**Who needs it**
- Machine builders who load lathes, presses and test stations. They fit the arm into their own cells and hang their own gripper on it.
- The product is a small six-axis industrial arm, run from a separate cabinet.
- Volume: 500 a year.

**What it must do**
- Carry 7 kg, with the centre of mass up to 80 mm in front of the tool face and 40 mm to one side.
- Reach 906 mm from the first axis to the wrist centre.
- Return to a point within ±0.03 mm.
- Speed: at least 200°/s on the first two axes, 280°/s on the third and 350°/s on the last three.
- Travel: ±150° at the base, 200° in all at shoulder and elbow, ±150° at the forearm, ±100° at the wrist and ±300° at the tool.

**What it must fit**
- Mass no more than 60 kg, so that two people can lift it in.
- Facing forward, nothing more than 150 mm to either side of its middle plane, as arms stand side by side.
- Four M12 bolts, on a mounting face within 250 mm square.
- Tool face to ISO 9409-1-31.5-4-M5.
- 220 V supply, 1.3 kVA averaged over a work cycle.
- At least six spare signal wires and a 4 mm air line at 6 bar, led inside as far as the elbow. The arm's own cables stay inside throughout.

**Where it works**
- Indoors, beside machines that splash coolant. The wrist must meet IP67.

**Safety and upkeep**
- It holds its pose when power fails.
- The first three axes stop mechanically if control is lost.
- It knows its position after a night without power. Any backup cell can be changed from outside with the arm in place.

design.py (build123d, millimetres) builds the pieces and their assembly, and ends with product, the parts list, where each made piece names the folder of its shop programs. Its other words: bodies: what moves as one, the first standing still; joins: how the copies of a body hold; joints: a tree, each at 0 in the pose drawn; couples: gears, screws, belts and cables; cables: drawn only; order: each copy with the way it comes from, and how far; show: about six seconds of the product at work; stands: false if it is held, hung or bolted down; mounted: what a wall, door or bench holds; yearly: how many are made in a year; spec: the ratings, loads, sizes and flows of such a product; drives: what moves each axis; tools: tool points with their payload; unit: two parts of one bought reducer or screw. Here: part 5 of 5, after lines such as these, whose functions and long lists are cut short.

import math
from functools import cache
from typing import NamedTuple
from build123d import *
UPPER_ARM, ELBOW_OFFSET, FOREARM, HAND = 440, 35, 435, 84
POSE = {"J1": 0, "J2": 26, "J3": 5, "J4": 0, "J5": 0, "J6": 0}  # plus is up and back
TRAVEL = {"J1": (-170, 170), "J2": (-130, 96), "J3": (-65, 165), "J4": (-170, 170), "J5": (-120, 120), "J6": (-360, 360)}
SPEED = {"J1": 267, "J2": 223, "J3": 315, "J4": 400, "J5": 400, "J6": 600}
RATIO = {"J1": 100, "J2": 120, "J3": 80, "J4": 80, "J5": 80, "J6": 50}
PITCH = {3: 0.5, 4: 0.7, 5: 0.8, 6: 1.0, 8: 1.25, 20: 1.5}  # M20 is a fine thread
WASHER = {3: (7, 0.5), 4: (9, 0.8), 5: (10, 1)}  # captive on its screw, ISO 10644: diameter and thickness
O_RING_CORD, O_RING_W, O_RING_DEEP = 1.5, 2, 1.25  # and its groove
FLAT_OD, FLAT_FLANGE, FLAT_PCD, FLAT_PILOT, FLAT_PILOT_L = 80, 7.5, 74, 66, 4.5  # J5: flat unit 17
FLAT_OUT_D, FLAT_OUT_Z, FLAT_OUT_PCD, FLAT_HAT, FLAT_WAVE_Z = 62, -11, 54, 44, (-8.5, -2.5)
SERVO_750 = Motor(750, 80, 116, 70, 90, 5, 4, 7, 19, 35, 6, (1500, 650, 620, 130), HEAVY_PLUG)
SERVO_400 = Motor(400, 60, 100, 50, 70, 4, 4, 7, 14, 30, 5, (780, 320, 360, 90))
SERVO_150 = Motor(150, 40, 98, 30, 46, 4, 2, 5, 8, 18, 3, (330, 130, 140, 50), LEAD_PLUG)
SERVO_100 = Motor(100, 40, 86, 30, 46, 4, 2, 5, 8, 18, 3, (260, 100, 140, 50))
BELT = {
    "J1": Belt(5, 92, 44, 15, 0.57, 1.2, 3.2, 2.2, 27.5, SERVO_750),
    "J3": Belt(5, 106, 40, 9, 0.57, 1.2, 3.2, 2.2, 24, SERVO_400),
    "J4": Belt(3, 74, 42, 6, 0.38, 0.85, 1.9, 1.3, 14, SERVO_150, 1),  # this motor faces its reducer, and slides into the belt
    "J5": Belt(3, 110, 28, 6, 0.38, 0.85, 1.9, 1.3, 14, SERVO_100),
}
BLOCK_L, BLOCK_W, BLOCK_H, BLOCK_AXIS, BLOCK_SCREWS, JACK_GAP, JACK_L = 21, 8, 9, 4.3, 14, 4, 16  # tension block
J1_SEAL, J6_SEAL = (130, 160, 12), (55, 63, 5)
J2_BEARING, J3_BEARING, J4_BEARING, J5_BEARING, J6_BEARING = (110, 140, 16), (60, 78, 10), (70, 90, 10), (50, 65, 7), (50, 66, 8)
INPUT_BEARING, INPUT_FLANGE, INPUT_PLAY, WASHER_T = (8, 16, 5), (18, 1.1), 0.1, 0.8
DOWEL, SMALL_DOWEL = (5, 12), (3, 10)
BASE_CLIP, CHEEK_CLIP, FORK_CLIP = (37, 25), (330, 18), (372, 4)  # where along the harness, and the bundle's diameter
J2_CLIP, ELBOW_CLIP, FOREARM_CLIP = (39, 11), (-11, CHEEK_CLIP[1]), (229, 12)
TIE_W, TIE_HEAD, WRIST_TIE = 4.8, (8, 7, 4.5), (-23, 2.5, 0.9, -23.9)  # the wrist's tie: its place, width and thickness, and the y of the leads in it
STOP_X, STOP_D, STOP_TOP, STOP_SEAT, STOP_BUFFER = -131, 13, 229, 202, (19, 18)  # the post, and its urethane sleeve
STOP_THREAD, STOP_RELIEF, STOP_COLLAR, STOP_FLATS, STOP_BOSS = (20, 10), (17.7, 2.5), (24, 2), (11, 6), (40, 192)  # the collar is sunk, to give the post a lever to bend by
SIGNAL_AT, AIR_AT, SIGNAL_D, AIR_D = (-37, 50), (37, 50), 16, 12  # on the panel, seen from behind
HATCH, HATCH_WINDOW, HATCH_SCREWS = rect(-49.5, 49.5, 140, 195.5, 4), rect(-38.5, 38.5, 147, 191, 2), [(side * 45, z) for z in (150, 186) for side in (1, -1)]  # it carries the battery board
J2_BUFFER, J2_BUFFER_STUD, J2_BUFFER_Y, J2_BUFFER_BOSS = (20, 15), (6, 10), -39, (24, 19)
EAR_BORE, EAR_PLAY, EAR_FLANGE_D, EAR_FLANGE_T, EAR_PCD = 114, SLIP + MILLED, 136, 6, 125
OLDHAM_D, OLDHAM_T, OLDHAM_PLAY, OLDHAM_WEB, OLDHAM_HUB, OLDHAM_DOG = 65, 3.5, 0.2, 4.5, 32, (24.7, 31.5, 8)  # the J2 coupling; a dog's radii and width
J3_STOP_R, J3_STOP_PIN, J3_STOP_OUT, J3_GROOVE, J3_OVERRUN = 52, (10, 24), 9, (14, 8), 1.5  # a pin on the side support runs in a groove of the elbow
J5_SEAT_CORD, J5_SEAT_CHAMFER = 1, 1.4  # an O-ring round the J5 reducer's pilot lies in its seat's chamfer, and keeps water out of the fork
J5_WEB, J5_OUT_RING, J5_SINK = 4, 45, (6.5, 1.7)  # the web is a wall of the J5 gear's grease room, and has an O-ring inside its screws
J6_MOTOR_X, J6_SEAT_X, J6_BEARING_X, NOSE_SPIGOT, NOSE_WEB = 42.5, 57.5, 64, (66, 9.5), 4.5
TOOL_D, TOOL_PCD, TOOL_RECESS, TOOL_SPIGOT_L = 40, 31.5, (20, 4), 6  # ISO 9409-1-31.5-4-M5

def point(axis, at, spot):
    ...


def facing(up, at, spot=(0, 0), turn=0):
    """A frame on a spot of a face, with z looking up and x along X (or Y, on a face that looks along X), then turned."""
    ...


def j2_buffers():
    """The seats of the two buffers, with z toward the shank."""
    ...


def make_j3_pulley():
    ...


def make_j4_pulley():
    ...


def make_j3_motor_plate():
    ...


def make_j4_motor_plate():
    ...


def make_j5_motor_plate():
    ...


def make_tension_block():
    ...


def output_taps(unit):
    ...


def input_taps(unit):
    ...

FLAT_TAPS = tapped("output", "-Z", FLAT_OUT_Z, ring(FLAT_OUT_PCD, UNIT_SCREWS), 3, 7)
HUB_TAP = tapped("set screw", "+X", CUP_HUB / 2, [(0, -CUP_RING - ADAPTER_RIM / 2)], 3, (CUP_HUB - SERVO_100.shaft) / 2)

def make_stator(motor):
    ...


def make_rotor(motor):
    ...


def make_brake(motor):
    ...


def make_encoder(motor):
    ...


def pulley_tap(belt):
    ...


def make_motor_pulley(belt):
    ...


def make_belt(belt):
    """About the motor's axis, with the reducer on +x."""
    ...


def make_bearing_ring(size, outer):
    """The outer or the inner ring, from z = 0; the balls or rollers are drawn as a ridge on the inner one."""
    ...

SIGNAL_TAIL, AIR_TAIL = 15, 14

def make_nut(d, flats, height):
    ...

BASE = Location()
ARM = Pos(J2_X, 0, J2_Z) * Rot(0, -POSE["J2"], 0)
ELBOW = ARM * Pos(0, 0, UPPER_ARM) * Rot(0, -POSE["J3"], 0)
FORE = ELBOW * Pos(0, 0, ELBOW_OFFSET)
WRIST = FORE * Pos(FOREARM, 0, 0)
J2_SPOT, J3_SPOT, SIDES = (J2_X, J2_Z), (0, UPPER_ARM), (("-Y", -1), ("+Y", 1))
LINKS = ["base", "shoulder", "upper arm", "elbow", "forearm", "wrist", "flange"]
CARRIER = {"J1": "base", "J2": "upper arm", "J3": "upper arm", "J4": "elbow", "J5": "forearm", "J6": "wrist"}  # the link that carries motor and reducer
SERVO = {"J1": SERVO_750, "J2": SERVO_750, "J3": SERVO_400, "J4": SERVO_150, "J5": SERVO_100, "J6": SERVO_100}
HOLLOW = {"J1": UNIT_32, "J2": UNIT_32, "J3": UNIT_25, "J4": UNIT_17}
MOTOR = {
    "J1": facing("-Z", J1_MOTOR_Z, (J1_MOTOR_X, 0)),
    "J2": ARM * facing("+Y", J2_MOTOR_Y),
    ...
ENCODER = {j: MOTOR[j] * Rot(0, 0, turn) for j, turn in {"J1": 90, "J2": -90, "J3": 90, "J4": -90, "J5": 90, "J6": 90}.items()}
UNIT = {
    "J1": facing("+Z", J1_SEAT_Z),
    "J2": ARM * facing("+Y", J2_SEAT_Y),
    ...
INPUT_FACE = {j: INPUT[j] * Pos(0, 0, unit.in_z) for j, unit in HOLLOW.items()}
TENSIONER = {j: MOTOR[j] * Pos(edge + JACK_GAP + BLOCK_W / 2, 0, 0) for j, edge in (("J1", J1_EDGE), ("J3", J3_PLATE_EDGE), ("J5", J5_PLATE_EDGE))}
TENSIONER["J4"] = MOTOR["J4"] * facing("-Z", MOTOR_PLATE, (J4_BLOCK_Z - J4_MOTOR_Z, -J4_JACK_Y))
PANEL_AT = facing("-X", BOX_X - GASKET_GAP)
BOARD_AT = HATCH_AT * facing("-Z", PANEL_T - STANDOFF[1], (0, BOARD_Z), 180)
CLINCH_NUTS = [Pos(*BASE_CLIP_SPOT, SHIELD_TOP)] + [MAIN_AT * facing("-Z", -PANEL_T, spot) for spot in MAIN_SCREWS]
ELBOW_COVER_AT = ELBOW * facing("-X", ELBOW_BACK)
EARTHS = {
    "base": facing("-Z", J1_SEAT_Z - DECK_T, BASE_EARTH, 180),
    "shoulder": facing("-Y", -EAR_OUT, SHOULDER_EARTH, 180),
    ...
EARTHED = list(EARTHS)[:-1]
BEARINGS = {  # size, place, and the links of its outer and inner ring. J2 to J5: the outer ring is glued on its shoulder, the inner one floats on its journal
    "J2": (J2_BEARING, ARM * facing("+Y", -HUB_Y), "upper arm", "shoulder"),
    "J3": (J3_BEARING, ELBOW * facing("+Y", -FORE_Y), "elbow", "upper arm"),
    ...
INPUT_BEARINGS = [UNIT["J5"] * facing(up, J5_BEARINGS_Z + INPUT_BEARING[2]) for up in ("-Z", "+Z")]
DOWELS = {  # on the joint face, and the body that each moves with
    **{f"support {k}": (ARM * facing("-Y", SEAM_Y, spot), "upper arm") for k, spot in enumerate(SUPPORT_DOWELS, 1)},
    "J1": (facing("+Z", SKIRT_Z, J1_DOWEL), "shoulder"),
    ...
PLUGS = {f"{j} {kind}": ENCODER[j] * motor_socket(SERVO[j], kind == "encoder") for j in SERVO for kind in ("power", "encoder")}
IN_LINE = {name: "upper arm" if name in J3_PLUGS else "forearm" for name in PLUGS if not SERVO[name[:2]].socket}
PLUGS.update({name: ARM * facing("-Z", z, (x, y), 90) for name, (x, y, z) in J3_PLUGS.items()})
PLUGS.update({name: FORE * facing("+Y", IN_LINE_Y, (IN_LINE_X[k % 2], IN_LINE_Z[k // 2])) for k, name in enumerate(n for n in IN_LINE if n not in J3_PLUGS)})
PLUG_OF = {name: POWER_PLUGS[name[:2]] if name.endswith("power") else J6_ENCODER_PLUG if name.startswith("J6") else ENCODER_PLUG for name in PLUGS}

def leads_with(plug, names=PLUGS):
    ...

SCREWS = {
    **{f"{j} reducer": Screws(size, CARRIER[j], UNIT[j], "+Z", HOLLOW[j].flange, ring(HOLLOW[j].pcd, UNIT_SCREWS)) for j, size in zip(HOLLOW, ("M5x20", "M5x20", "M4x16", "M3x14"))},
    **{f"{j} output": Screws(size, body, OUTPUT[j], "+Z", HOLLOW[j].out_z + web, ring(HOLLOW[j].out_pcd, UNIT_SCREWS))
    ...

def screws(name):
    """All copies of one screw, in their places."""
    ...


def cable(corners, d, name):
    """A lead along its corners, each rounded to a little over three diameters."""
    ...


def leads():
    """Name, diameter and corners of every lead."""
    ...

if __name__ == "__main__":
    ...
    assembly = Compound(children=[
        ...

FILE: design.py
        INPUT_FACE["J3"] * make_j3_pulley(),  # J3 pulley-1
        MOTOR["J3"] * make_j3_motor_plate(),  # J3 motor plate-1
        MOTOR["J3"] * make_motor_pulley(BELT["J3"]),  # J3 motor pulley-1
        MOTOR["J3"] * make_belt(BELT["J3"]),  # J3 belt-1
        INPUT_FACE["J4"] * make_j4_pulley(),  # J4 pulley-1
        MOTOR["J4"] * make_j4_motor_plate(),  # J4 motor plate-1
        MOTOR["J4"] * make_motor_pulley(BELT["J4"]),  # J4 motor pulley-1
        MOTOR["J4"] * make_belt(BELT["J4"]),  # J4 belt-1
        MOTOR["J5"] * make_j5_motor_plate(),  # J5 motor plate-1
        MOTOR["J5"] * make_motor_pulley(BELT["J5"]),  # J5 motor pulley-1
        MOTOR["J5"] * make_belt(BELT["J5"]),  # J5 belt-1
        *[place * make_tension_block() for place in TENSIONER.values()],  # Tension block
        *[place * facing("+X", BLOCK_W / 2, (0, BLOCK_AXIS)) * make_nut(4, 7, 2) for place in TENSIONER.values()],  # Lock nut
        *[MOTOR[j] * make_stator(SERVO_750) for j in SERVO if SERVO[j] is SERVO_750],  # Motor 750 W stator
        *[MOTOR[j] * make_rotor(SERVO_750) for j in SERVO if SERVO[j] is SERVO_750],  # Motor 750 W rotor
        *[MOTOR[j] * make_brake(SERVO_750) for j in SERVO if SERVO[j] is SERVO_750],  # Motor 750 W brake
        *[ENCODER[j] * make_encoder(SERVO_750) for j in SERVO if SERVO[j] is SERVO_750],  # Motor 750 W encoder
        *[MOTOR[j] * make_stator(SERVO_400) for j in SERVO if SERVO[j] is SERVO_400],  # Motor 400 W stator
        *[MOTOR[j] * make_rotor(SERVO_400) for j in SERVO if SERVO[j] is SERVO_400],  # Motor 400 W rotor
        *[MOTOR[j] * make_brake(SERVO_400) for j in SERVO if SERVO[j] is SERVO_400],  # Motor 400 W brake
        *[ENCODER[j] * make_encoder(SERVO_400) for j in SERVO if SERVO[j] is SERVO_400],  # Motor 400 W encoder
        MOTOR["J4"] * make_stator(SERVO_150),  # Motor 150 W stator-1
        MOTOR["J4"] * make_rotor(SERVO_150),  # Motor 150 W rotor-1
        MOTOR["J4"] * make_brake(SERVO_150),  # Motor 150 W brake-1
        ENCODER["J4"] * make_encoder(SERVO_150),  # Motor 150 W encoder-1
        *[MOTOR[j] * make_stator(SERVO_100) for j in SERVO if SERVO[j] is SERVO_100],  # Motor 100 W stator
        *[MOTOR[j] * make_rotor(SERVO_100) for j in SERVO if SERVO[j] is SERVO_100],  # Motor 100 W rotor
        *[MOTOR[j] * make_brake(SERVO_100) for j in SERVO if SERVO[j] is SERVO_100],  # Motor 100 W brake
        *[ENCODER[j] * make_encoder(SERVO_100) for j in SERVO if SERVO[j] is SERVO_100],  # Motor 100 W encoder
        BEARINGS["J2"][1] * make_bearing_ring(J2_BEARING, True),  # J2 bearing outer ring-1
        BEARINGS["J2"][1] * make_bearing_ring(J2_BEARING, False),  # J2 bearing inner ring-1
        BEARINGS["J3"][1] * make_bearing_ring(J3_BEARING, True),  # J3 bearing outer ring-1
        BEARINGS["J3"][1] * make_bearing_ring(J3_BEARING, False),  # J3 bearing inner ring-1
        BEARINGS["J4"][1] * make_bearing_ring(J4_BEARING, True),  # J4 bearing outer ring-1
        BEARINGS["J4"][1] * make_bearing_ring(J4_BEARING, False),  # J4 bearing inner ring-1
        BEARINGS["J5"][1] * make_bearing_ring(J5_BEARING, True),  # J5 bearing outer ring-1
        BEARINGS["J5"][1] * make_bearing_ring(J5_BEARING, False),  # J5 bearing inner ring-1
        BEARINGS["J6"][1] * make_bearing_ring(J6_BEARING, True),  # J6 bearing outer ring-1
        BEARINGS["J6"][1] * make_bearing_ring(J6_BEARING, False),  # J6 bearing inner ring-1
        *[copy for copy in screws("ISO4762 M3x6")],  # Screw M3x6
        *[copy for copy in screws("ISO4762 M3x8")],  # Screw M3x8
        *[copy for copy in screws("ISO4762 M3x10")],  # Screw M3x10
        *[copy for copy in screws("ISO4762 M3x12")],  # Screw M3x12
        *[copy for copy in screws("ISO4762 M3x14")],  # Screw M3x14
        *[copy for copy in screws("ISO4762 M3x20")],  # Screw M3x20
        *[copy for copy in screws("ISO4762 M4x8")],  # Screw M4x8
        *[copy for copy in screws("ISO4762 M4x10")],  # Screw M4x10
        *[copy for copy in screws("ISO4762 M4x12")],  # Screw M4x12
        *[copy for copy in screws("ISO4762 M4x14")],  # Screw M4x14
        *[copy for copy in screws("ISO4762 M4x16")],  # Screw M4x16
        *[copy for copy in screws("ISO4762 M5x12")],  # Screw M5x12
        *[copy for copy in screws("ISO4762 M5x16")],  # Screw M5x16
        *[copy for copy in screws("ISO4762 M5x20")],  # Screw M5x20
        *[copy for copy in screws("ISO4762 M5x25")],  # Screw M5x25
        *[copy for copy in screws("ISO4762 M6x25")],  # Screw M6x25
        *[copy for copy in screws("ISO7380 M3x8")],  # Button screw M3x8
        *[copy for copy in screws("ISO7380 M4x8")],  # Button screw M4x8
        *[copy for copy in screws("ISO7380 M4x10")],  # Button screw M4x10
        *[copy for copy in screws("ISO10644 M3x10")],  # Washer screw M3x10
        *[copy for copy in screws("ISO10644 M4x8")],  # Washer screw M4x8
        *[copy for copy in screws("ISO10644 M4x12")],  # Washer screw M4x12
        *[copy for copy in screws("ISO10644 M5x16")],  # Washer screw M5x16
        *[copy for copy in screws("ISO4017 M4x16")],  # Jack screw M4x16
        *[copy for copy in screws("ISO4026 M3x3")],  # Set screw M3x3
        *[copy for copy in screws("ISO4026 M3x4")],  # Set screw M3x4
        *[copy for copy in screws("ISO4026 M4x4")],  # Set screw M4x4
        *[copy for copy in screws("ISO4026 M5x4")],  # Set screw M5x4
        *[copy for copy in screws("ISO4026 M5x6")],  # Set screw M5x6
        *[copy for copy in screws("ISO4026 M6x6")],  # Set screw M6x6
    ])


# ================================================================ product
def one(*names):
    return [f"{name}-1" for name in names]


def several(name, count):
    return [f"{name}-{k + 1}" for k in range(count)]


def screw_piece(name):
    standard, size = name.split()
    return {"ISO4762": "Screw", "ISO7380": "Button screw", "ISO10644": "Washer screw", "ISO4017": "Jack screw", "ISO4026": "Set screw"}[standard] + " " + size


def screw_copies(key):
    joint, keys = SCREWS[key], list(SCREWS)
    before = sum(len(SCREWS[k].spots) for k in keys[:keys.index(key)] if SCREWS[k].name == joint.name)
    return several(screw_piece(joint.name), before + len(joint.spots))[before:]


def servo(j, *parts):
    number = [k for k in SERVO if SERVO[k] is SERVO[j]].index(j) + 1
    return [f"Motor {SERVO[j].watts} W {part}-{number}" for part in parts or ("stator", "rotor", "brake", "encoder")]


def reducer(j):
    return one(*(f"{j} reducer {part}" for part in ("housing", "output", "input")))


def bearing(j):
    return one(f"{j} bearing outer ring", f"{j} bearing inner ring")


def tensioner(j):
    return [f"{name}-{list(TENSIONER).index(j) + 1}" for name in ("Tension block", "Lock nut")]


def dowel(*names):
    return [f"Dowel-{list(DOWELS).index(name) + 1}" for name in names]


def plug_copy(name, part="plug"):
    plug = PLUG_OF[name]
    return f"{plug.name} {part}-{leads_with(plug, PLUGS if part == 'plug' else IN_LINE).index(name) + 1}"


def plugs(*axes, part="plug"):
    return [plug_copy(name, part) for name in PLUGS if name[:2] in axes]


def xyz(vector):
    return [round(v, 4) + 0 for v in vector]


def toward(frame, up="+Z"):
    return xyz(Plane(frame * facing(up, 0)).z_dir)


def made(material, finish, *names):
    return {name: {"folder": name.lower().replace(" ", "_"), "material": material, "finish": finish} for name in names}


def bought(name, material, finish, grams=None, tap=None, **words):
    threads = {"threads": [{"male": False, "d": tap.d, "pitch": PITCH[tap.d], "from": xyz(point(tap.up[1], tap.at, s)), "to": xyz(point(tap.up[1], tap.level(tap.depth), s))} for s in tap.spots]} if tap else {}
    return {"bought": name, "material": material, "finish": finish, **({"grams": grams} if grams else {}), **threads, **words}


def bulkhead(piece, name, d, pitch, tail, nut, grams):
    thread = lambda male, end: [{"male": male, "d": d, "pitch": pitch, "from": [0, 0, 0], "to": [0, 0, end]}]
    return {piece: bought(name, "brass", "nickel", grams, threads=thread(True, -tail)), f"{piece} nut": bought(name, "brass", "nickel", threads=thread(False, nut))}


def screw_entry(name):
    if not name.startswith("ISO10644"):
        return {"bought": name, "finish": "zinc steel"}
    d, length = map(int, name.split(" M")[1].split("x"))
    thread = {"male": True, "d": d, "pitch": PITCH[d], "from": [0, 0, -WASHER[d][1]], "to": [0, 0, -length]}
    return bought(f"cap screw with captive washer, {name}", "steel", "zinc steel", threads=[thread])


def sizes(numbers):
    return " x ".join(f"{n:g}" for n in numbers)


GEAR_BEARS = {"J1": (178, 433), "J2": (178, 459), "J3": (82, 178), "J4": (29, 56), "J5": (15, 29), "J6": (11, 23)}  # N m, rated and peak
EFFICIENCY, OVERLOAD = 0.75, 3
RATED = {j: [min(most, math.floor(times * SERVO[j].torque * RATIO[j] * EFFICIENCY)) for most, times in zip(GEAR_BEARS[j], (1, OVERLOAD))] for j in SERVO}
GEAR_KINDS = {**{j: f"high-torque hollow unit {unit.size} with bore {unit.bore}" for j, unit in HOLLOW.items()}, "J5": "flat unit 17", "J6": "flat cup set 17 with keyed 8 mm hub"}
GEAR_NAMES = {j: f"{kind}, {RATIO[j]} to 1, {GEAR_BEARS[j][0]} N m" for j, kind in GEAR_KINDS.items()}
GEAR_GRAMS = {**{j: unit.grams for j, unit in HOLLOW.items()}, "J5": (175, 150, 60), "J6": (50, 15, 45)}
GEAR_TAPS = {**{j: (None, output_taps(unit), input_taps(unit)) for j, unit in HOLLOW.items()}, "J5": (None, FLAT_TAPS, None), "J6": (None, None, HUB_TAP)}
BEARING_NAMES = {j: (f"crossed roller bearing {sizes(size)}" if j == "J6" else f"thin section bearing {sizes(size)}, radial, sealed") for j, (size, *_) in BEARINGS.items()}

PIECES = {
    **made("aluminium A356", "#6a6b6d paint", "Base"),
    **made("aluminium A356", "white paint", "Shoulder", "Near shoulder cover", "Far shoulder cover", "Upper arm", "Side support", "Arm cover", "Elbow housing", "Extension", "Forearm fork", "Wrist body"),
    **made("aluminium 6061-T6", "white paint", "Elbow cover", "Forearm cover", "Nose", "Shoulder plug"),
    **made("aluminium 5052-H32", "white paint", "Elbow lid"),
    **made("aluminium 6061-T6", "aluminium", "J1 pulley", "J3 pulley", "J4 pulley", "J5 bearing plate", "J6 adapter"),
    **made("aluminium 7075-T6", "aluminium", "J2 output plate", "J2 support", "J4 shaft", "J5 support"),
    **made("steel C45", "blackened steel", "J1 shaft", "J2 coupling", "J2 coupling hub", "J5 input shaft", "Clamp ring"),
    **made("mild steel S235", "blackened steel", "Stop post"),
    **made("steel C45", "#77787a nickel", "Tool flange", "Seal cap"),
    **made("acetal (POM)", "white plastic", "J1 sleeve", "J4 sleeve", "J2 coupling disc"),
    **made("PA12", "black plastic", "Pulley guard", "J2 sleeve"),
    **made("mild steel S235", "zinc steel", "J1 motor plate", "J3 motor plate", "J4 motor plate", "J5 motor plate", "Tension block"),
    **made("steel DC01", "zinc steel", "Belt shield", "Harness bracket", "J1 retainer", "J3 retainer", "J4 retainer"),
    **made("steel DC01", "#6a6b6d paint", "Bottom plate", "Connector panel", "Battery hatch"),
    **made("rubber NBR", "black rubber", "Bottom gasket", "Panel gasket", "Hatch gasket", "Seam strip", "Skirt plug", "Arm plug", "J3 buffer"),
    **made("FR4", "green", "Battery board"),
    **{f"Motor {m.watts} W {part}": bought(f"AC servo motor {m.watts} W, 220 V, {m.frame} frame, keyed shaft {m.shaft} x {m.shaft_l}, with 24 V brake and 17 bit absolute encoder"
                                             + ", shaft seal" * (m is SERVO_100) + ("" if m.socket else " and flying leads"), material, finish, grams)
       for m in (SERVO_750, SERVO_400, SERVO_150, SERVO_100)
       for part, material, finish, grams in zip(("stator", "rotor", "brake", "encoder"), ("steel", "steel", "steel", "PBT"), ("black paint", "bright steel", "dark grey paint", "#a02820 plastic"), m.grams)},
    **{f"{j} reducer {part}": bought("strain wave reducer, " + name, "alloy steel", finish, grams, tap)
       for j, name in GEAR_NAMES.items() for part, finish, grams, tap in zip(("housing", "output", "input"), ("grey steel", "bright steel", "bright steel"), GEAR_GRAMS[j], GEAR_TAPS[j])},
    **{f"{j} motor pulley": bought(f"timing pulley HTD {b.pitch}M, {b.pulley} teeth, {b.width} mm belt, bore {b.motor.shaft}, keyway" + ", one flange" * (b.flanges == 1),
                                   "aluminium 6061", "aluminium", tap=pulley_tap(b)) for j, b in BELT.items()},
    **{f"{j} belt": bought(f"timing belt round-tooth {b.pitch} mm, {b.width} wide, endless, {b.pitch * b.teeth} long, {b.teeth} teeth", "rubber", "black rubber", flexible=True) for j, b in BELT.items()},
    **{f"{j} bearing {side} ring": bought(name, "bearing steel", "ground steel") for j, name in BEARING_NAMES.items() for side in ("outer", "inner")},
    **{f"Input bearing {side} ring": bought(f"flanged ball bearing F688-2RS, {sizes(INPUT_BEARING)}, sealed", "bearing steel", "ground steel") for side in ("outer", "inner")},
    **{f"{j} seal": bought(f"rotary shaft seal {sizes(size)}, type A, nbr", "rubber", "black rubber") for j, size in (("J1", J1_SEAL), ("J6", J6_SEAL))},
    **{f"{name} O-ring": {"bought": f"ORING {d - 2 * O_RING_DEEP:g}x{O_RING_CORD}"}
       for name, d in (("J2", EAR_BORE), ("J5 plate", FLAT_HAT), ("J5 support", FLAT_PILOT), ("J5 journal", J5_BEARING[0]), ("Nose", NOSE_SPIGOT[0]))},
    **{f"{name} O-ring": {"bought": f"ORING {bore}x{O_RING_CORD}"} for name, bore in (("Coupling", OLDHAM_HUB), ("J5 output", J5_OUT_RING), ("J6", SERVO_100.pilot))},
    "J5 seat O-ring": {"bought": f"ORING {FLAT_PILOT}x{J5_SEAT_CORD}"},
    **{f"{name} clip": bought(f"nylon P-clip for a {d} mm bundle, M4", "pa6", "black plastic", flexible=True)
       for name, (_, d) in (("Base", BASE_CLIP), ("J2", J2_CLIP), ("Cheek", CHEEK_CLIP), ("Forearm", FOREARM_CLIP), ("Fork", FORK_CLIP))},
    **{f"{name} tie": bought(f"heat-stabilised nylon cable tie, {w} wide", "pa66", "black plastic", flexible=True) for name, w in (("Cable", TIE_W), ("J2", TIE_W), ("Wrist", WRIST_TIE[1]))},
    **{f"{plug.name} {part}": bought("keyed, latching " + plug.rating.format(f"cable {part} for servo motor leads"), "PBT", plug.finish, plug.grams) for plug in PLUG_OF.values() for part in ("plug", "socket")},
    "Stop buffer": bought(f"polyurethane sleeve {STOP_BUFFER[0]} x {STOP_D} x {STOP_BUFFER[1]}, 90 Shore A", "polyurethane rubber", "black rubber"),
    "J2 buffer": bought(f"polyurethane buffer {sizes(J2_BUFFER)}, 90 Shore A, with stud M{sizes(J2_BUFFER_STUD)}", "polyurethane rubber", "black rubber", 12,
                        threads=[{"male": True, "d": J2_BUFFER_STUD[0], "pitch": PITCH[J2_BUFFER_STUD[0]], "from": [0, 0, 0], "to": [0, 0, -J2_BUFFER_STUD[1]]}]),
    "Ring terminal": bought("bare ring terminal 2.5 mm2, M4", "copper, tinned", "tin", 1.2),
    "Lock washer": bought("serrated lock washer DIN 6798 A, M4", "spring steel", "zinc steel"),
    "End washer": bought("large or penny washer ISO7093 M3, 9 x 0.8, zinc steel", "steel", "zinc steel"),
    "Main connector": bought("heavy-duty connector, size 10B bulkhead housing with earthed frame, keyed 20 pin power module (500 V, 16 A) and 36 pin signal module (4 A)", "aluminium", "#5c5d60 paint", 170),
    **bulkhead("Signal socket", "M12 panel socket with lock nut, A-coded, 8 contacts, 30 V, 2 A", SIGNAL_D, 1.5, SIGNAL_TAIL, 3, 21),
    **bulkhead("Air union", "push-in pneumatic bulkhead union, 4 mm tube, 10 bar", AIR_D, 1, AIR_TAIL, 4, 18),
    **{name: {"bought": size} for name, size in (("Clip nut", "ISO4032 M4"), ("Earth nut", "ISO4032 M4"), ("Lock nut", "ISO4035 M4"), ("Clinch nut", "CLINCH M4"),
                                                   ("Hatch nut", "CLINCH M3"), ("Earth stud", "STUD M4x10"), ("Standoff", "STANDOFF M3x6"))},
    **{name: {"bought": f"ISO2338 {d}x{length}"} for name, (d, length) in (("Dowel", DOWEL), ("Nose dowel", SMALL_DOWEL), ("J3 stop pin", J3_STOP_PIN))},
    **{screw_piece(joint.name): screw_entry(joint.name) for joint in SCREWS.values()},
}
for name, male, (x, z) in (("Stop post", True, (0, 0)), ("Base", False, (STOP_X, STOP_SEAT))):
    PIECES[name]["threads"] = [{"male": male, "d": STOP_THREAD[0], "pitch": PITCH[STOP_THREAD[0]], "from": [x, 0, z - STOP_RELIEF[1] * male], "to": [x, 0, z - STOP_THREAD[1]]}]

BODIES = {
    "base": [],
    "shoulder": [*one("Shoulder", "Shoulder plug", "Near shoulder cover", "Far shoulder cover", "J1 shaft", "J1 sleeve", "J1 retainer", "J1 reducer output", "J2 reducer output", "J2 output plate", "J2 support",
                     "Harness bracket", "Cable tie"), *several("Skirt plug", 2), *several("J2 O-ring", 2), *several("J2 buffer", 2)],
    "upper arm": [*one("Upper arm", "Side support", "J3 stop pin", "Arm plug", "J2 sleeve", "J2 tie", "J2 clip", "Clip nut", "Cheek clip"), *several("Arm cover", 2), *plugs("J2", "J3"), *plugs("J3", part="socket")],
    "elbow": [*one("Elbow housing", "Elbow cover", "Elbow lid", "J3 reducer output", "J3 retainer"), *several("J3 buffer", 2), "Cheek clip-2", *plugs("J4"),
              "Signal socket-2", "Signal socket nut-2", "Air union-2", "Air union nut-2"],
    "forearm": [*one("J4 reducer output", "J4 shaft", "J4 sleeve", "J4 retainer", "Extension", "Forearm fork", "J5 bearing plate", "J5 plate O-ring", "J5 support", "J5 support O-ring",
                     "J5 journal O-ring", "J5 seat O-ring", "Forearm clip"),
                *several("Forearm cover", 2), *several("Seam strip", 2), *several("Fork clip", 2), *several("Input bearing outer ring", 2), *plugs("J5", "J6"), *plugs("J5", "J6", part="socket")],
    "wrist": one("Wrist body", "J5 reducer output", "J5 output O-ring", "J6 adapter", "J6 O-ring", "Wrist tie", "Nose", "Nose dowel", "Nose O-ring", "Seal cap", "J6 seal"),
    "flange": one("Tool flange", "J6 reducer output", "Clamp ring"),
    **{f"{j} rotor": servo(j, "rotor") + one(*([f"{j} motor pulley"] if j in BELT else [f"{j} reducer input"])) for j in SERVO},
    **{f"{j} input": one(f"{j} reducer input", "J5 input shaft" if j == "J5" else f"{j} pulley") for j in BELT},
}
BODIES["J2 rotor"] += one("J2 coupling", "J2 coupling disc", "J2 coupling hub", "Coupling O-ring")
BODIES["J5 input"] += one("End washer") + several("Input bearing inner ring", 2)
for j, link in CARRIER.items():
    BODIES[link] += servo(j, "stator", "brake", "encoder") + one(f"{j} reducer housing") + (one(f"{j} motor plate", f"{j} belt") if j in BELT else []) + (tensioner(j) if j in TENSIONER else [])
for j, (_, _, *links) in BEARINGS.items():
    for link, copy in zip(links, bearing(j)):
        BODIES[link].append(copy)
for k, link in enumerate(EARTHED, 1):
    BODIES[link] += [f"Lock washer-{k}", f"Ring terminal-{k}"]
for name, (_, link) in DOWELS.items():
    BODIES[link] += dowel(name)
for key, joint in SCREWS.items():
    BODIES[joint.body] += screw_copies(key)

AXES = {"J1": (BASE, "+Z"), "J2": (ARM, "-Y"), "J3": (ELBOW, "-Y"), "J4": (FORE, "+X"), "J5": (WRIST, "-Y"), "J6": (WRIST, "+X")}


def hinge(name, on, moves, frame, up, **words):
    return {"name": name, "type": "hinge", "on": on, "moves": moves, "at": xyz(frame.position), "axis": toward(frame, up), **words}


def put(copies, frame=None, up="+Z", travel=60):
    return {"put": copies, **({"from": toward(frame, up), "travel": travel} if frame else {})}


def drive(key, travel=8):
    joint = SCREWS[key]
    return put(screw_copies(key), joint.frame, joint.up, int(joint.size.split("x")[1]) + travel)


def fit(name, steps, frame, up, travel):
    """Built aside, then put in as one."""
    return [{"group": name, "steps": steps}, put(["@" + name], frame, up, travel)]


def stretched(copy):
    return {"put": [copy], "in_place": "opened"}  # a belt is laid on slack and an O-ring is stretched over its seat; both stay endless


def gear(j):
    """A hollow reducer with its pulley or coupling, on to its seat."""
    hub = "coupling" if j == "J2" else "pulley"
    return [*fit(f"{j} gear", [put(reducer(j)), put(one(f"{j} {hub}"), UNIT[j], "-Z"), drive(f"{j} {hub}")], UNIT[j], "+Z", 190), drive(f"{j} reducer")]


def through_lid(copies, *moves):
    return {"put": copies, "path": [xyz(Plane(ELBOW).from_local_coords(move) - ELBOW.position) for move in (*moves, (0, 0, 130))]}


def belt_drive(j, frame, up):
    """A motor with its plate and pulley, the tension block and the belt. The J4 belt goes in first, through the lid's opening and over the sleeve's end."""
    motor = [put(servo(j)), put(one(f"{j} motor plate"), MOTOR[j]), drive(f"{j} motor"), put(one(f"{j} motor pulley"), MOTOR[j]), drive(f"{j} key")]
    jack = [put(screw_copies(f"{j} jack")), *(put([copy], MOTOR[j], "-X", 25) for copy in tensioner(j)[::-1])]
    block_in = through_lid([f"@{j} tensioner"], (0, 0, 35), (0, 10, 0)) if j == "J4" else put([f"@{j} tensioner"], MOTOR[j], "+Z", 90)
    steps = [*fit(f"{j} drive", motor, frame, up, 200), drive(f"{j} plate", 100), {"group": f"{j} tensioner", "steps": jack}, block_in, drive(f"{j} block", 100)]
    return [through_lid(one("J4 belt"), (-14, 0, 0)), *steps] if j == "J4" else [*steps, stretched(f"{j} belt-1")]


def plug_in(j, travel=20):
    return put(plugs(j), PLUGS[f"{j} power"], "+Z", travel)


def push_home(copies, place, up, frame, out):
    """A plug or socket that comes in by an opening, and is then pushed home along its own axis."""
    return {"put": copies, "path": [xyz(Vector(toward(place, up)) * 10), xyz(Vector(toward(frame, out)) * 80)]}


def tied(name):
    return {"put": one(name), "in_place": "tied"}


def terminal(name):
    return [put([f"{piece}-{list(EARTHS).index(name) + 1}"], EARTHS[name], "+Z", 120) for piece in ("Lock washer", "Ring terminal")]


def earth(link):
    return [*terminal(link), drive(f"{link} earth", 110)]


def sockets(k, frame):
    return [put([f"Signal socket-{k}", f"Air union-{k}"], frame), put([f"Signal socket nut-{k}", f"Air union nut-{k}"], frame, "-Z", 25)]


PANEL_NUTS, HATCH_NUTS = several("Clinch nut", len(CLINCH_NUTS))[1:], several("Hatch nut", len(HATCH_SCREWS))
# The harness is one piece from the main connector's modules to its plugs. It is laid in link by link while each is open, one lead at a time
# and the largest plug first; no plug is latched before its lead is there.
# Covers, the flanges between castings, the seal cap and both faces of the J6 gear's ring lie on liquid sealant, which isn't drawn
ORDER = [
    put(one("Base")), *gear("J1"), put(one("J1 seal"), BASE), *belt_drive("J1", BASE, "-X"),
    # The harness goes in at the box's opening, past the motor's pulley and out at the bottom; the guard goes in over it.
    put(one("Pulley guard"), BASE, "-X", 140), drive("guard", 70),
    *earth("base"), *fit("shield", [put(one("Belt shield")), put(one("Clinch nut"), BASE)], BASE, "-Z", 60), drive("belt shield", 30),
    put(one("Stop post"), BASE), put(one("Stop buffer"), BASE),
    *fit("turret", [put(one("Shoulder")), put(dowel("J1"), BASE, "-Z"), put(one("J1 shaft"), BASE, "-Z"), drive("J1 shaft"),
                    *(put([f"J2 buffer-{k}"], seat) for k, seat in enumerate(j2_buffers(), 1))], BASE, "+Z", 120),
    put(one("J1 sleeve"), BASE, "+Z", 260), put(one("J1 retainer"), BASE, "+Z", 160), drive("J1 output"),
    # It goes up the J1 sleeve, and is turned into the tunnel by hand, through the hole that the shoulder plug then closes.
    put(one("Base clip"), BASE, "-Z"), drive("base clip"), *fit("bracket", [put(one("Harness bracket")), tied("Cable tie")], BASE, "-Y", 60), drive("bracket"), *earth("shoulder"),
    put(one("Shoulder plug"), BASE), drive("puller"),
    *fit("arm", [put(one("Upper arm")), *gear("J2"), put(bearing("J2"), ARM, "-Y"), *gear("J3"), *belt_drive("J3", ARM, "+Y"), put(dowel("support 1", "support 2"), ARM, "-Y")], BASE, "+Z", 200),
    put(dowel("J2"), BASE, "+Y"), *fit("output plate", [put(one("J2 output plate")), stretched("J2 O-ring-2")], BASE, "+Y", 60), drive("J2 output"), drive("+Y ear"),
    # With the J2 support and sleeve strung on it, it goes through the empty hub, up the shank and out at the window. The J2 motor goes in over it, and is
    # turned in its seat until the dogs drop into the disc; only when its flange lies flat is it screwed down.
    *fit("J2 drive", [put(servo("J2")), put(one("J2 coupling hub"), MOTOR["J2"]), drive("J2 key"), put(one("Coupling O-ring"), MOTOR["J2"]), put(one("J2 coupling disc"), MOTOR["J2"])], ARM, "-Y", 150),
    drive("J2 motor"),
    *fit("support", [put(one("J2 support")), stretched("J2 O-ring-1")], BASE, "-Y", 90), drive("-Y ear"), put(one("J2 sleeve"), ARM, "-Y", 130), drive("J2 sleeve", 110),
    tied("J2 tie"), plug_in("J2"), put(one("J2 clip"), ARM, "-Y"), put(one("Clip nut"), ARM, "+X", 15), drive("J2 clip"),
    *fit("elbow", [put(one("Elbow housing")), put(several("J3 buffer", 2), ELBOW, "-Y"), *gear("J4"), put(bearing("J4"), FORE, "+X"), put(one("J4 shaft"), FORE, "+X"),
                   put(one("J4 sleeve"), FORE, "+X", 100), put(one("J4 retainer"), FORE, "+X"), drive("J4 output")], ARM, "-Y", 150),
    put(one("J3 retainer"), ARM, "-Y", 110), drive("J3 output", 100), put(bearing("J3"), ARM, "-Y"),
    # The side support's window goes over the harness and over the J3 motor's flying leads, which are then plugged in its open hollow.
    *fit("side support", [put(one("Side support")), put(one("J3 stop pin"), ARM, "+Y")], ARM, "-Y", 60), drive("side support"), drive("seam"),
    put(plugs("J3"), ARM, "-Y"), push_home(plugs("J3", part="socket"), PLUGS["J3 power"], "-Z", ARM, "-Y"), *belt_drive("J4", ELBOW, "-X"),
    # It goes through the J3 bearing to the lid's opening, and on through the J4 sleeve. J4 is plugged from the elbow's open back; extension and fork are strung on it.
    put(one("Cheek clip"), ARM, "-Y"), drive("cheek clip"), *earth("elbow"), through_lid(["Cheek clip-2"], (0, 0, 10), (5, 0, 0)), drive("elbow clip", 60),
    push_home(plugs("J4"), PLUGS["J4 power"], "+Z", ELBOW, "-X"),
    put(dowel("J4"), FORE, "+X"), put(one("Extension"), FORE, "+X"), drive("extension"), put(dowel("fork"), FORE, "+X"), put(one("Forearm fork"), FORE, "+X"), drive("fork"),
    *fit("wrist", [put(one("Wrist body")), put(one("J5 output O-ring"), WRIST, "+Y", 20)], FORE, "+X", 120),
    *fit("J5 gear", [put(one("J5 bearing plate")), stretched("J5 plate O-ring-1"),
                     *(put([f"Input bearing {side} ring-{k}" for side in ("outer", "inner")], place) for k, place in enumerate(INPUT_BEARINGS, 1)),
                     put(one("J5 input shaft"), UNIT["J5"]), put(reducer("J5"), UNIT["J5"], "-Z"), put(one("End washer"), UNIT["J5"], "-Z"), drive("J5 input"),
                     put(one("J5 seat O-ring"), UNIT["J5"], "-Z")], FORE, "+Y", 60),
    drive("J5 reducer"), drive("J5 output"), drive("J5 output, sunk"), put(bearing("J5"), FORE, "-Y"),
    *fit("wrist support", [put(one("J5 support")), stretched("J5 support O-ring-1"), stretched("J5 journal O-ring-1")], FORE, "-Y", 60), drive("J5 support"),
    *belt_drive("J5", FORE, "+Y"), put(one("Nose dowel"), WRIST, "+X"),
    *fit("J6 drive", [put(one("Tool flange")), put(bearing("J6"), WRIST, "-X"), put(one("Clamp ring"), WRIST, "-X"), drive("clamp ring"),
                      put(one("J6 reducer output"), WRIST, "-X"), drive("J6 output"), put(one("Nose"), WRIST, "-X"), stretched("Nose O-ring-1"), put(one("J6 reducer housing"), WRIST, "-X"),
                      *fit("J6 motor", [put(servo("J6")), put(one("J6 O-ring"), WRIST, "+X"), put(one("J6 adapter"), WRIST, "+X"), drive("J6 motor"),
                                        *fit("wave generator", [put(one("J6 reducer input")), drive("J6 key")], WRIST, "+X", 40),  # its set screw is then tightened through the adapter
                                        drive("J6 adapter's plug")], WRIST, "-X", 60),
                      drive("J6 reducer", 100), tied("Wrist tie")], WRIST, "+X", 130),
    *fit("cap", [put(one("Seal cap")), put(one("J6 seal"), WRIST, "+X")], WRIST, "+X", 40), drive("cap"), drive("wrist plug"),
    *earth("forearm"), put(one("Forearm clip"), FORE, "-Y", 100), drive("forearm clip", 80),
    put(plugs("J5", "J6"), FORE, "-Y", 80), put(plugs("J5", "J6", part="socket"), FORE, "-Y", 80), put(several("Fork clip", 2), FORE, "-Y"), drive("fork clips"),
    *(step for k, (up, _) in enumerate(SIDES, 1) for step in (
        *fit(f"forearm cover {k}", [put([f"Forearm cover-{k}"]), put([f"Seam strip-{k}"], FORE, "-X", 20)], FORE, up, 40), drive(f"{up} forearm cover"),
        put([f"Arm cover-{k}"], ARM, up), drive(f"{up} arm cover"),
        put(one(("Near", "Far")[k - 1] + " shoulder cover"), BASE, up), drive(f"{up} shoulder cover", 25), drive(f"{up} skirt"), put([f"Skirt plug-{k}"], BASE, up, 20))),
    put(one("Arm plug"), ARM, "-Y", 20), put(one("Elbow lid"), ELBOW), drive("lid"),
    *fit("elbow cover", [put(one("Elbow cover")), *sockets(2, ELBOW_COVER_AT)], ELBOW, "-X", 60), drive("elbow cover"),
    plug_in("J1", 60), put(one("Panel gasket"), PANEL_AT),
    # The panel is wired while it stands off on the service loop, and the hatch while it hangs on the battery leads.
    *fit("panel", [put(one("Connector panel")), put(PANEL_NUTS + HATCH_NUTS, PANEL_AT, "-Z"), put(one("Main connector"), PANEL_AT), drive("main connector"),
                   put(one("Earth stud"), PANEL_AT), *terminal("panel"), put(one("Earth nut"), EARTHS["panel"]), *sockets(1, PANEL_AT)], PANEL_AT, "+Z", 60), drive("panel"),
    put(one("Hatch gasket"), PANEL_AT),
    *fit("hatch", [put(one("Battery hatch")), put(several("Standoff", 4), PANEL_AT), put(one("Battery board"), BOARD_AT), drive("board")], PANEL_AT, "+Z", 35), drive("hatch"),
    put(one("Bottom gasket"), BASE, "-Z"), put(one("Bottom plate"), BASE, "-Z"), drive("bottom plate"),
]

PRESSED = [
    *(one(a, b) for a, b in (("J1 seal", "Base"), ("J6 seal", "Seal cap"), ("Shoulder plug", "Shoulder"), ("Stop buffer", "Stop post"), ("J3 stop pin", "Side support"),
                             ("Nose dowel", "Wrist body"), ("Clinch nut", "Belt shield"))),
    *(dowel(name) + one(piece) for name, piece in zip(DOWELS, ("Upper arm", "Upper arm", "Shoulder", "Shoulder", "J4 shaft", "Extension"))),
    *([copy, "Connector panel-1"] for copy in PANEL_NUTS + HATCH_NUTS + one("Earth stud")),
    *([copy, "Battery hatch-1"] for copy in several("Standoff", 4)),
]
GLUED = [
    *(one(f"{j} bearing outer ring", link) for j, link in (("J2", "Upper arm"), ("J3", "Elbow housing"), ("J4", "Elbow housing"), ("J5", "Wrist body"))),  # with retaining compound
    one("Arm plug", "Side support"), ["Skirt plug-1", "Near shoulder cover-1"], ["Skirt plug-2", "Far shoulder cover-1"], *([f"Seam strip-{k}", f"Forearm cover-{k}"] for k in (1, 2)),
    *([copy, "Elbow housing-1"] for copy in several("J3 buffer", 2)),
]
TIED = [one("Cable tie", "Harness bracket"), one("J2 tie") + servo("J2", "brake"), one("Wrist tie") + servo("J6", "brake")]
LATCHED = [[plug_copy(name), plug_copy(name, "socket") if name in IN_LINE else servo(name[:2], "encoder")[0]] for name in PLUGS]

product = {
    "name": "Six-axis industrial arm, 7 kg, 906 mm",
    "yearly": 500,
    "pieces": PIECES,
    "bodies": BODIES,
    "joins": [[*pair, word] for word, pairs in (("press", PRESSED), ("glue", GLUED), ("tie", TIED), ("snap", LATCHED)) for pair in pairs],
    "joints": [
        *(hinge(j, on, moves, *AXES[j], range=[end - POSE[j] for end in TRAVEL[j]]) for j, on, moves in zip(AXES, LINKS, LINKS[1:])),
        *(hinge(f"{j} input", CARRIER[j], f"{j} input", *AXES[j]) for j in BELT),
        *(hinge(f"{j} rotor", CARRIER[j], f"{j} rotor", MOTOR[j], "+Z" if j in ("J4", "J6") else "-Z") for j in SERVO),
    ],
    "couples": [
        *({"follows": f"{j} input" if j in BELT else f"{j} rotor", "drive": j, "ratio": RATIO[j] * (1 if j == "J2" else -1), "between": reducer(j)[:0:-1], "unit": True} for j in SERVO),
        *({"follows": f"{j} rotor", "drive": f"{j} input", "between": [f"{j} motor pulley-1", BODIES[f"{j} input"][1]], "belt": f"{j} belt-1"} for j in BELT),
    ],
    "drives": [{"joint": j, "by": servo(j, "stator", "rotor"), "rated": RATED[j][0], "peak": RATED[j][1], "speed": SPEED[j], "brake": True} for j in SERVO],
    "tools": [{"on": "Tool flange-1", "at": xyz((WRIST * Pos(HAND, 0, 0)).position), "payload_kg": 7}],
    # Supply: the cabinet (220 V, 1.3 kVA) holds the breaker, the six servo drivers, the brake outputs and the stop circuit; its lead plugs into the main connector.
    #   Motor phases, 220 V from each axis's driver, which guards against overload: J1 and J2 4.2 A (12.6 peak), J3 2.6 A (7.8), J4 1.4 A (4.2),
    #     J5 and J6 0.9 A (2.7); 18 pins of the power module, and one orange lead a motor. J1 to J3 have 16 A plugs, J4 to J6 5 A ones.
    #   Brakes, 24 V from the cabinet's six brake outputs, 0.45 A (J1, J2), 0.35 A (J3) and 0.3 A: 12 pins of the signal module, and two more cores in the
    #     same lead. Without power they close.
    #   Encoders, 5 V and 0.15 A each from their drivers, with serial data: 24 pins of the signal module, and one green shielded lead a motor,
    #     with a round plug. J6's two plugs, which lie beside J5's, have codings of their own.
    #   Backup, 3.6 V and under 1 mA from the cell on the battery board, behind the hatch: two red twin leads, spliced to the encoder leads' third pair behind the main connector.
    #   Earth, from the connector's frame: a green-yellow lead of 1.5 mm2 each to panel, base, shoulder, elbow and forearm, and a core in each orange lead to its
    #     motor and the link that carries it.
    #   Eight spare cores (30 V, 0.5 A, grey) and an air tube (10 bar, blue) run from the panel to the elbow cover, at axis 4.
    #   The stop buttons are on the cabinet and the pendant; they cut the drivers' torque and the brakes' supply.
    # The J1 and J4 belts lie round the harness: they come off over the connector's modules, and over the in-line plugs from the fork.
    "cables": [cable(corners, d, name) for name, d, corners in leads()],
    "order": ORDER,
    "show": [
        {"move": {"J1": -60, "J2": -56, "J3": -15, "J5": -50}, "seconds": 1.3},
        {"move": {"J2": -76, "J3": -15, "J5": -30, "J6": 90}, "seconds": 0.6},
        {"move": {"J2": -30, "J3": 0, "J5": -60}, "seconds": 0.7},
        {"move": {"J1": 115, "J4": 90, "J5": 60, "J6": -180}, "seconds": 1.5},
        {"move": {"J2": -66, "J3": 30, "J4": 0, "J5": -85}, "seconds": 0.9},
        {"move": dict.fromkeys(AXES, 0), "seconds": 1.4},
    ],
    "stands": False,
    "mounted": one("Base"),
    "spec": {"grams": 49000, "volts": 220, "watts": 1300, "mates": [["Tool flange-1", f"PCD {TOOL_PCD}"]]},
}
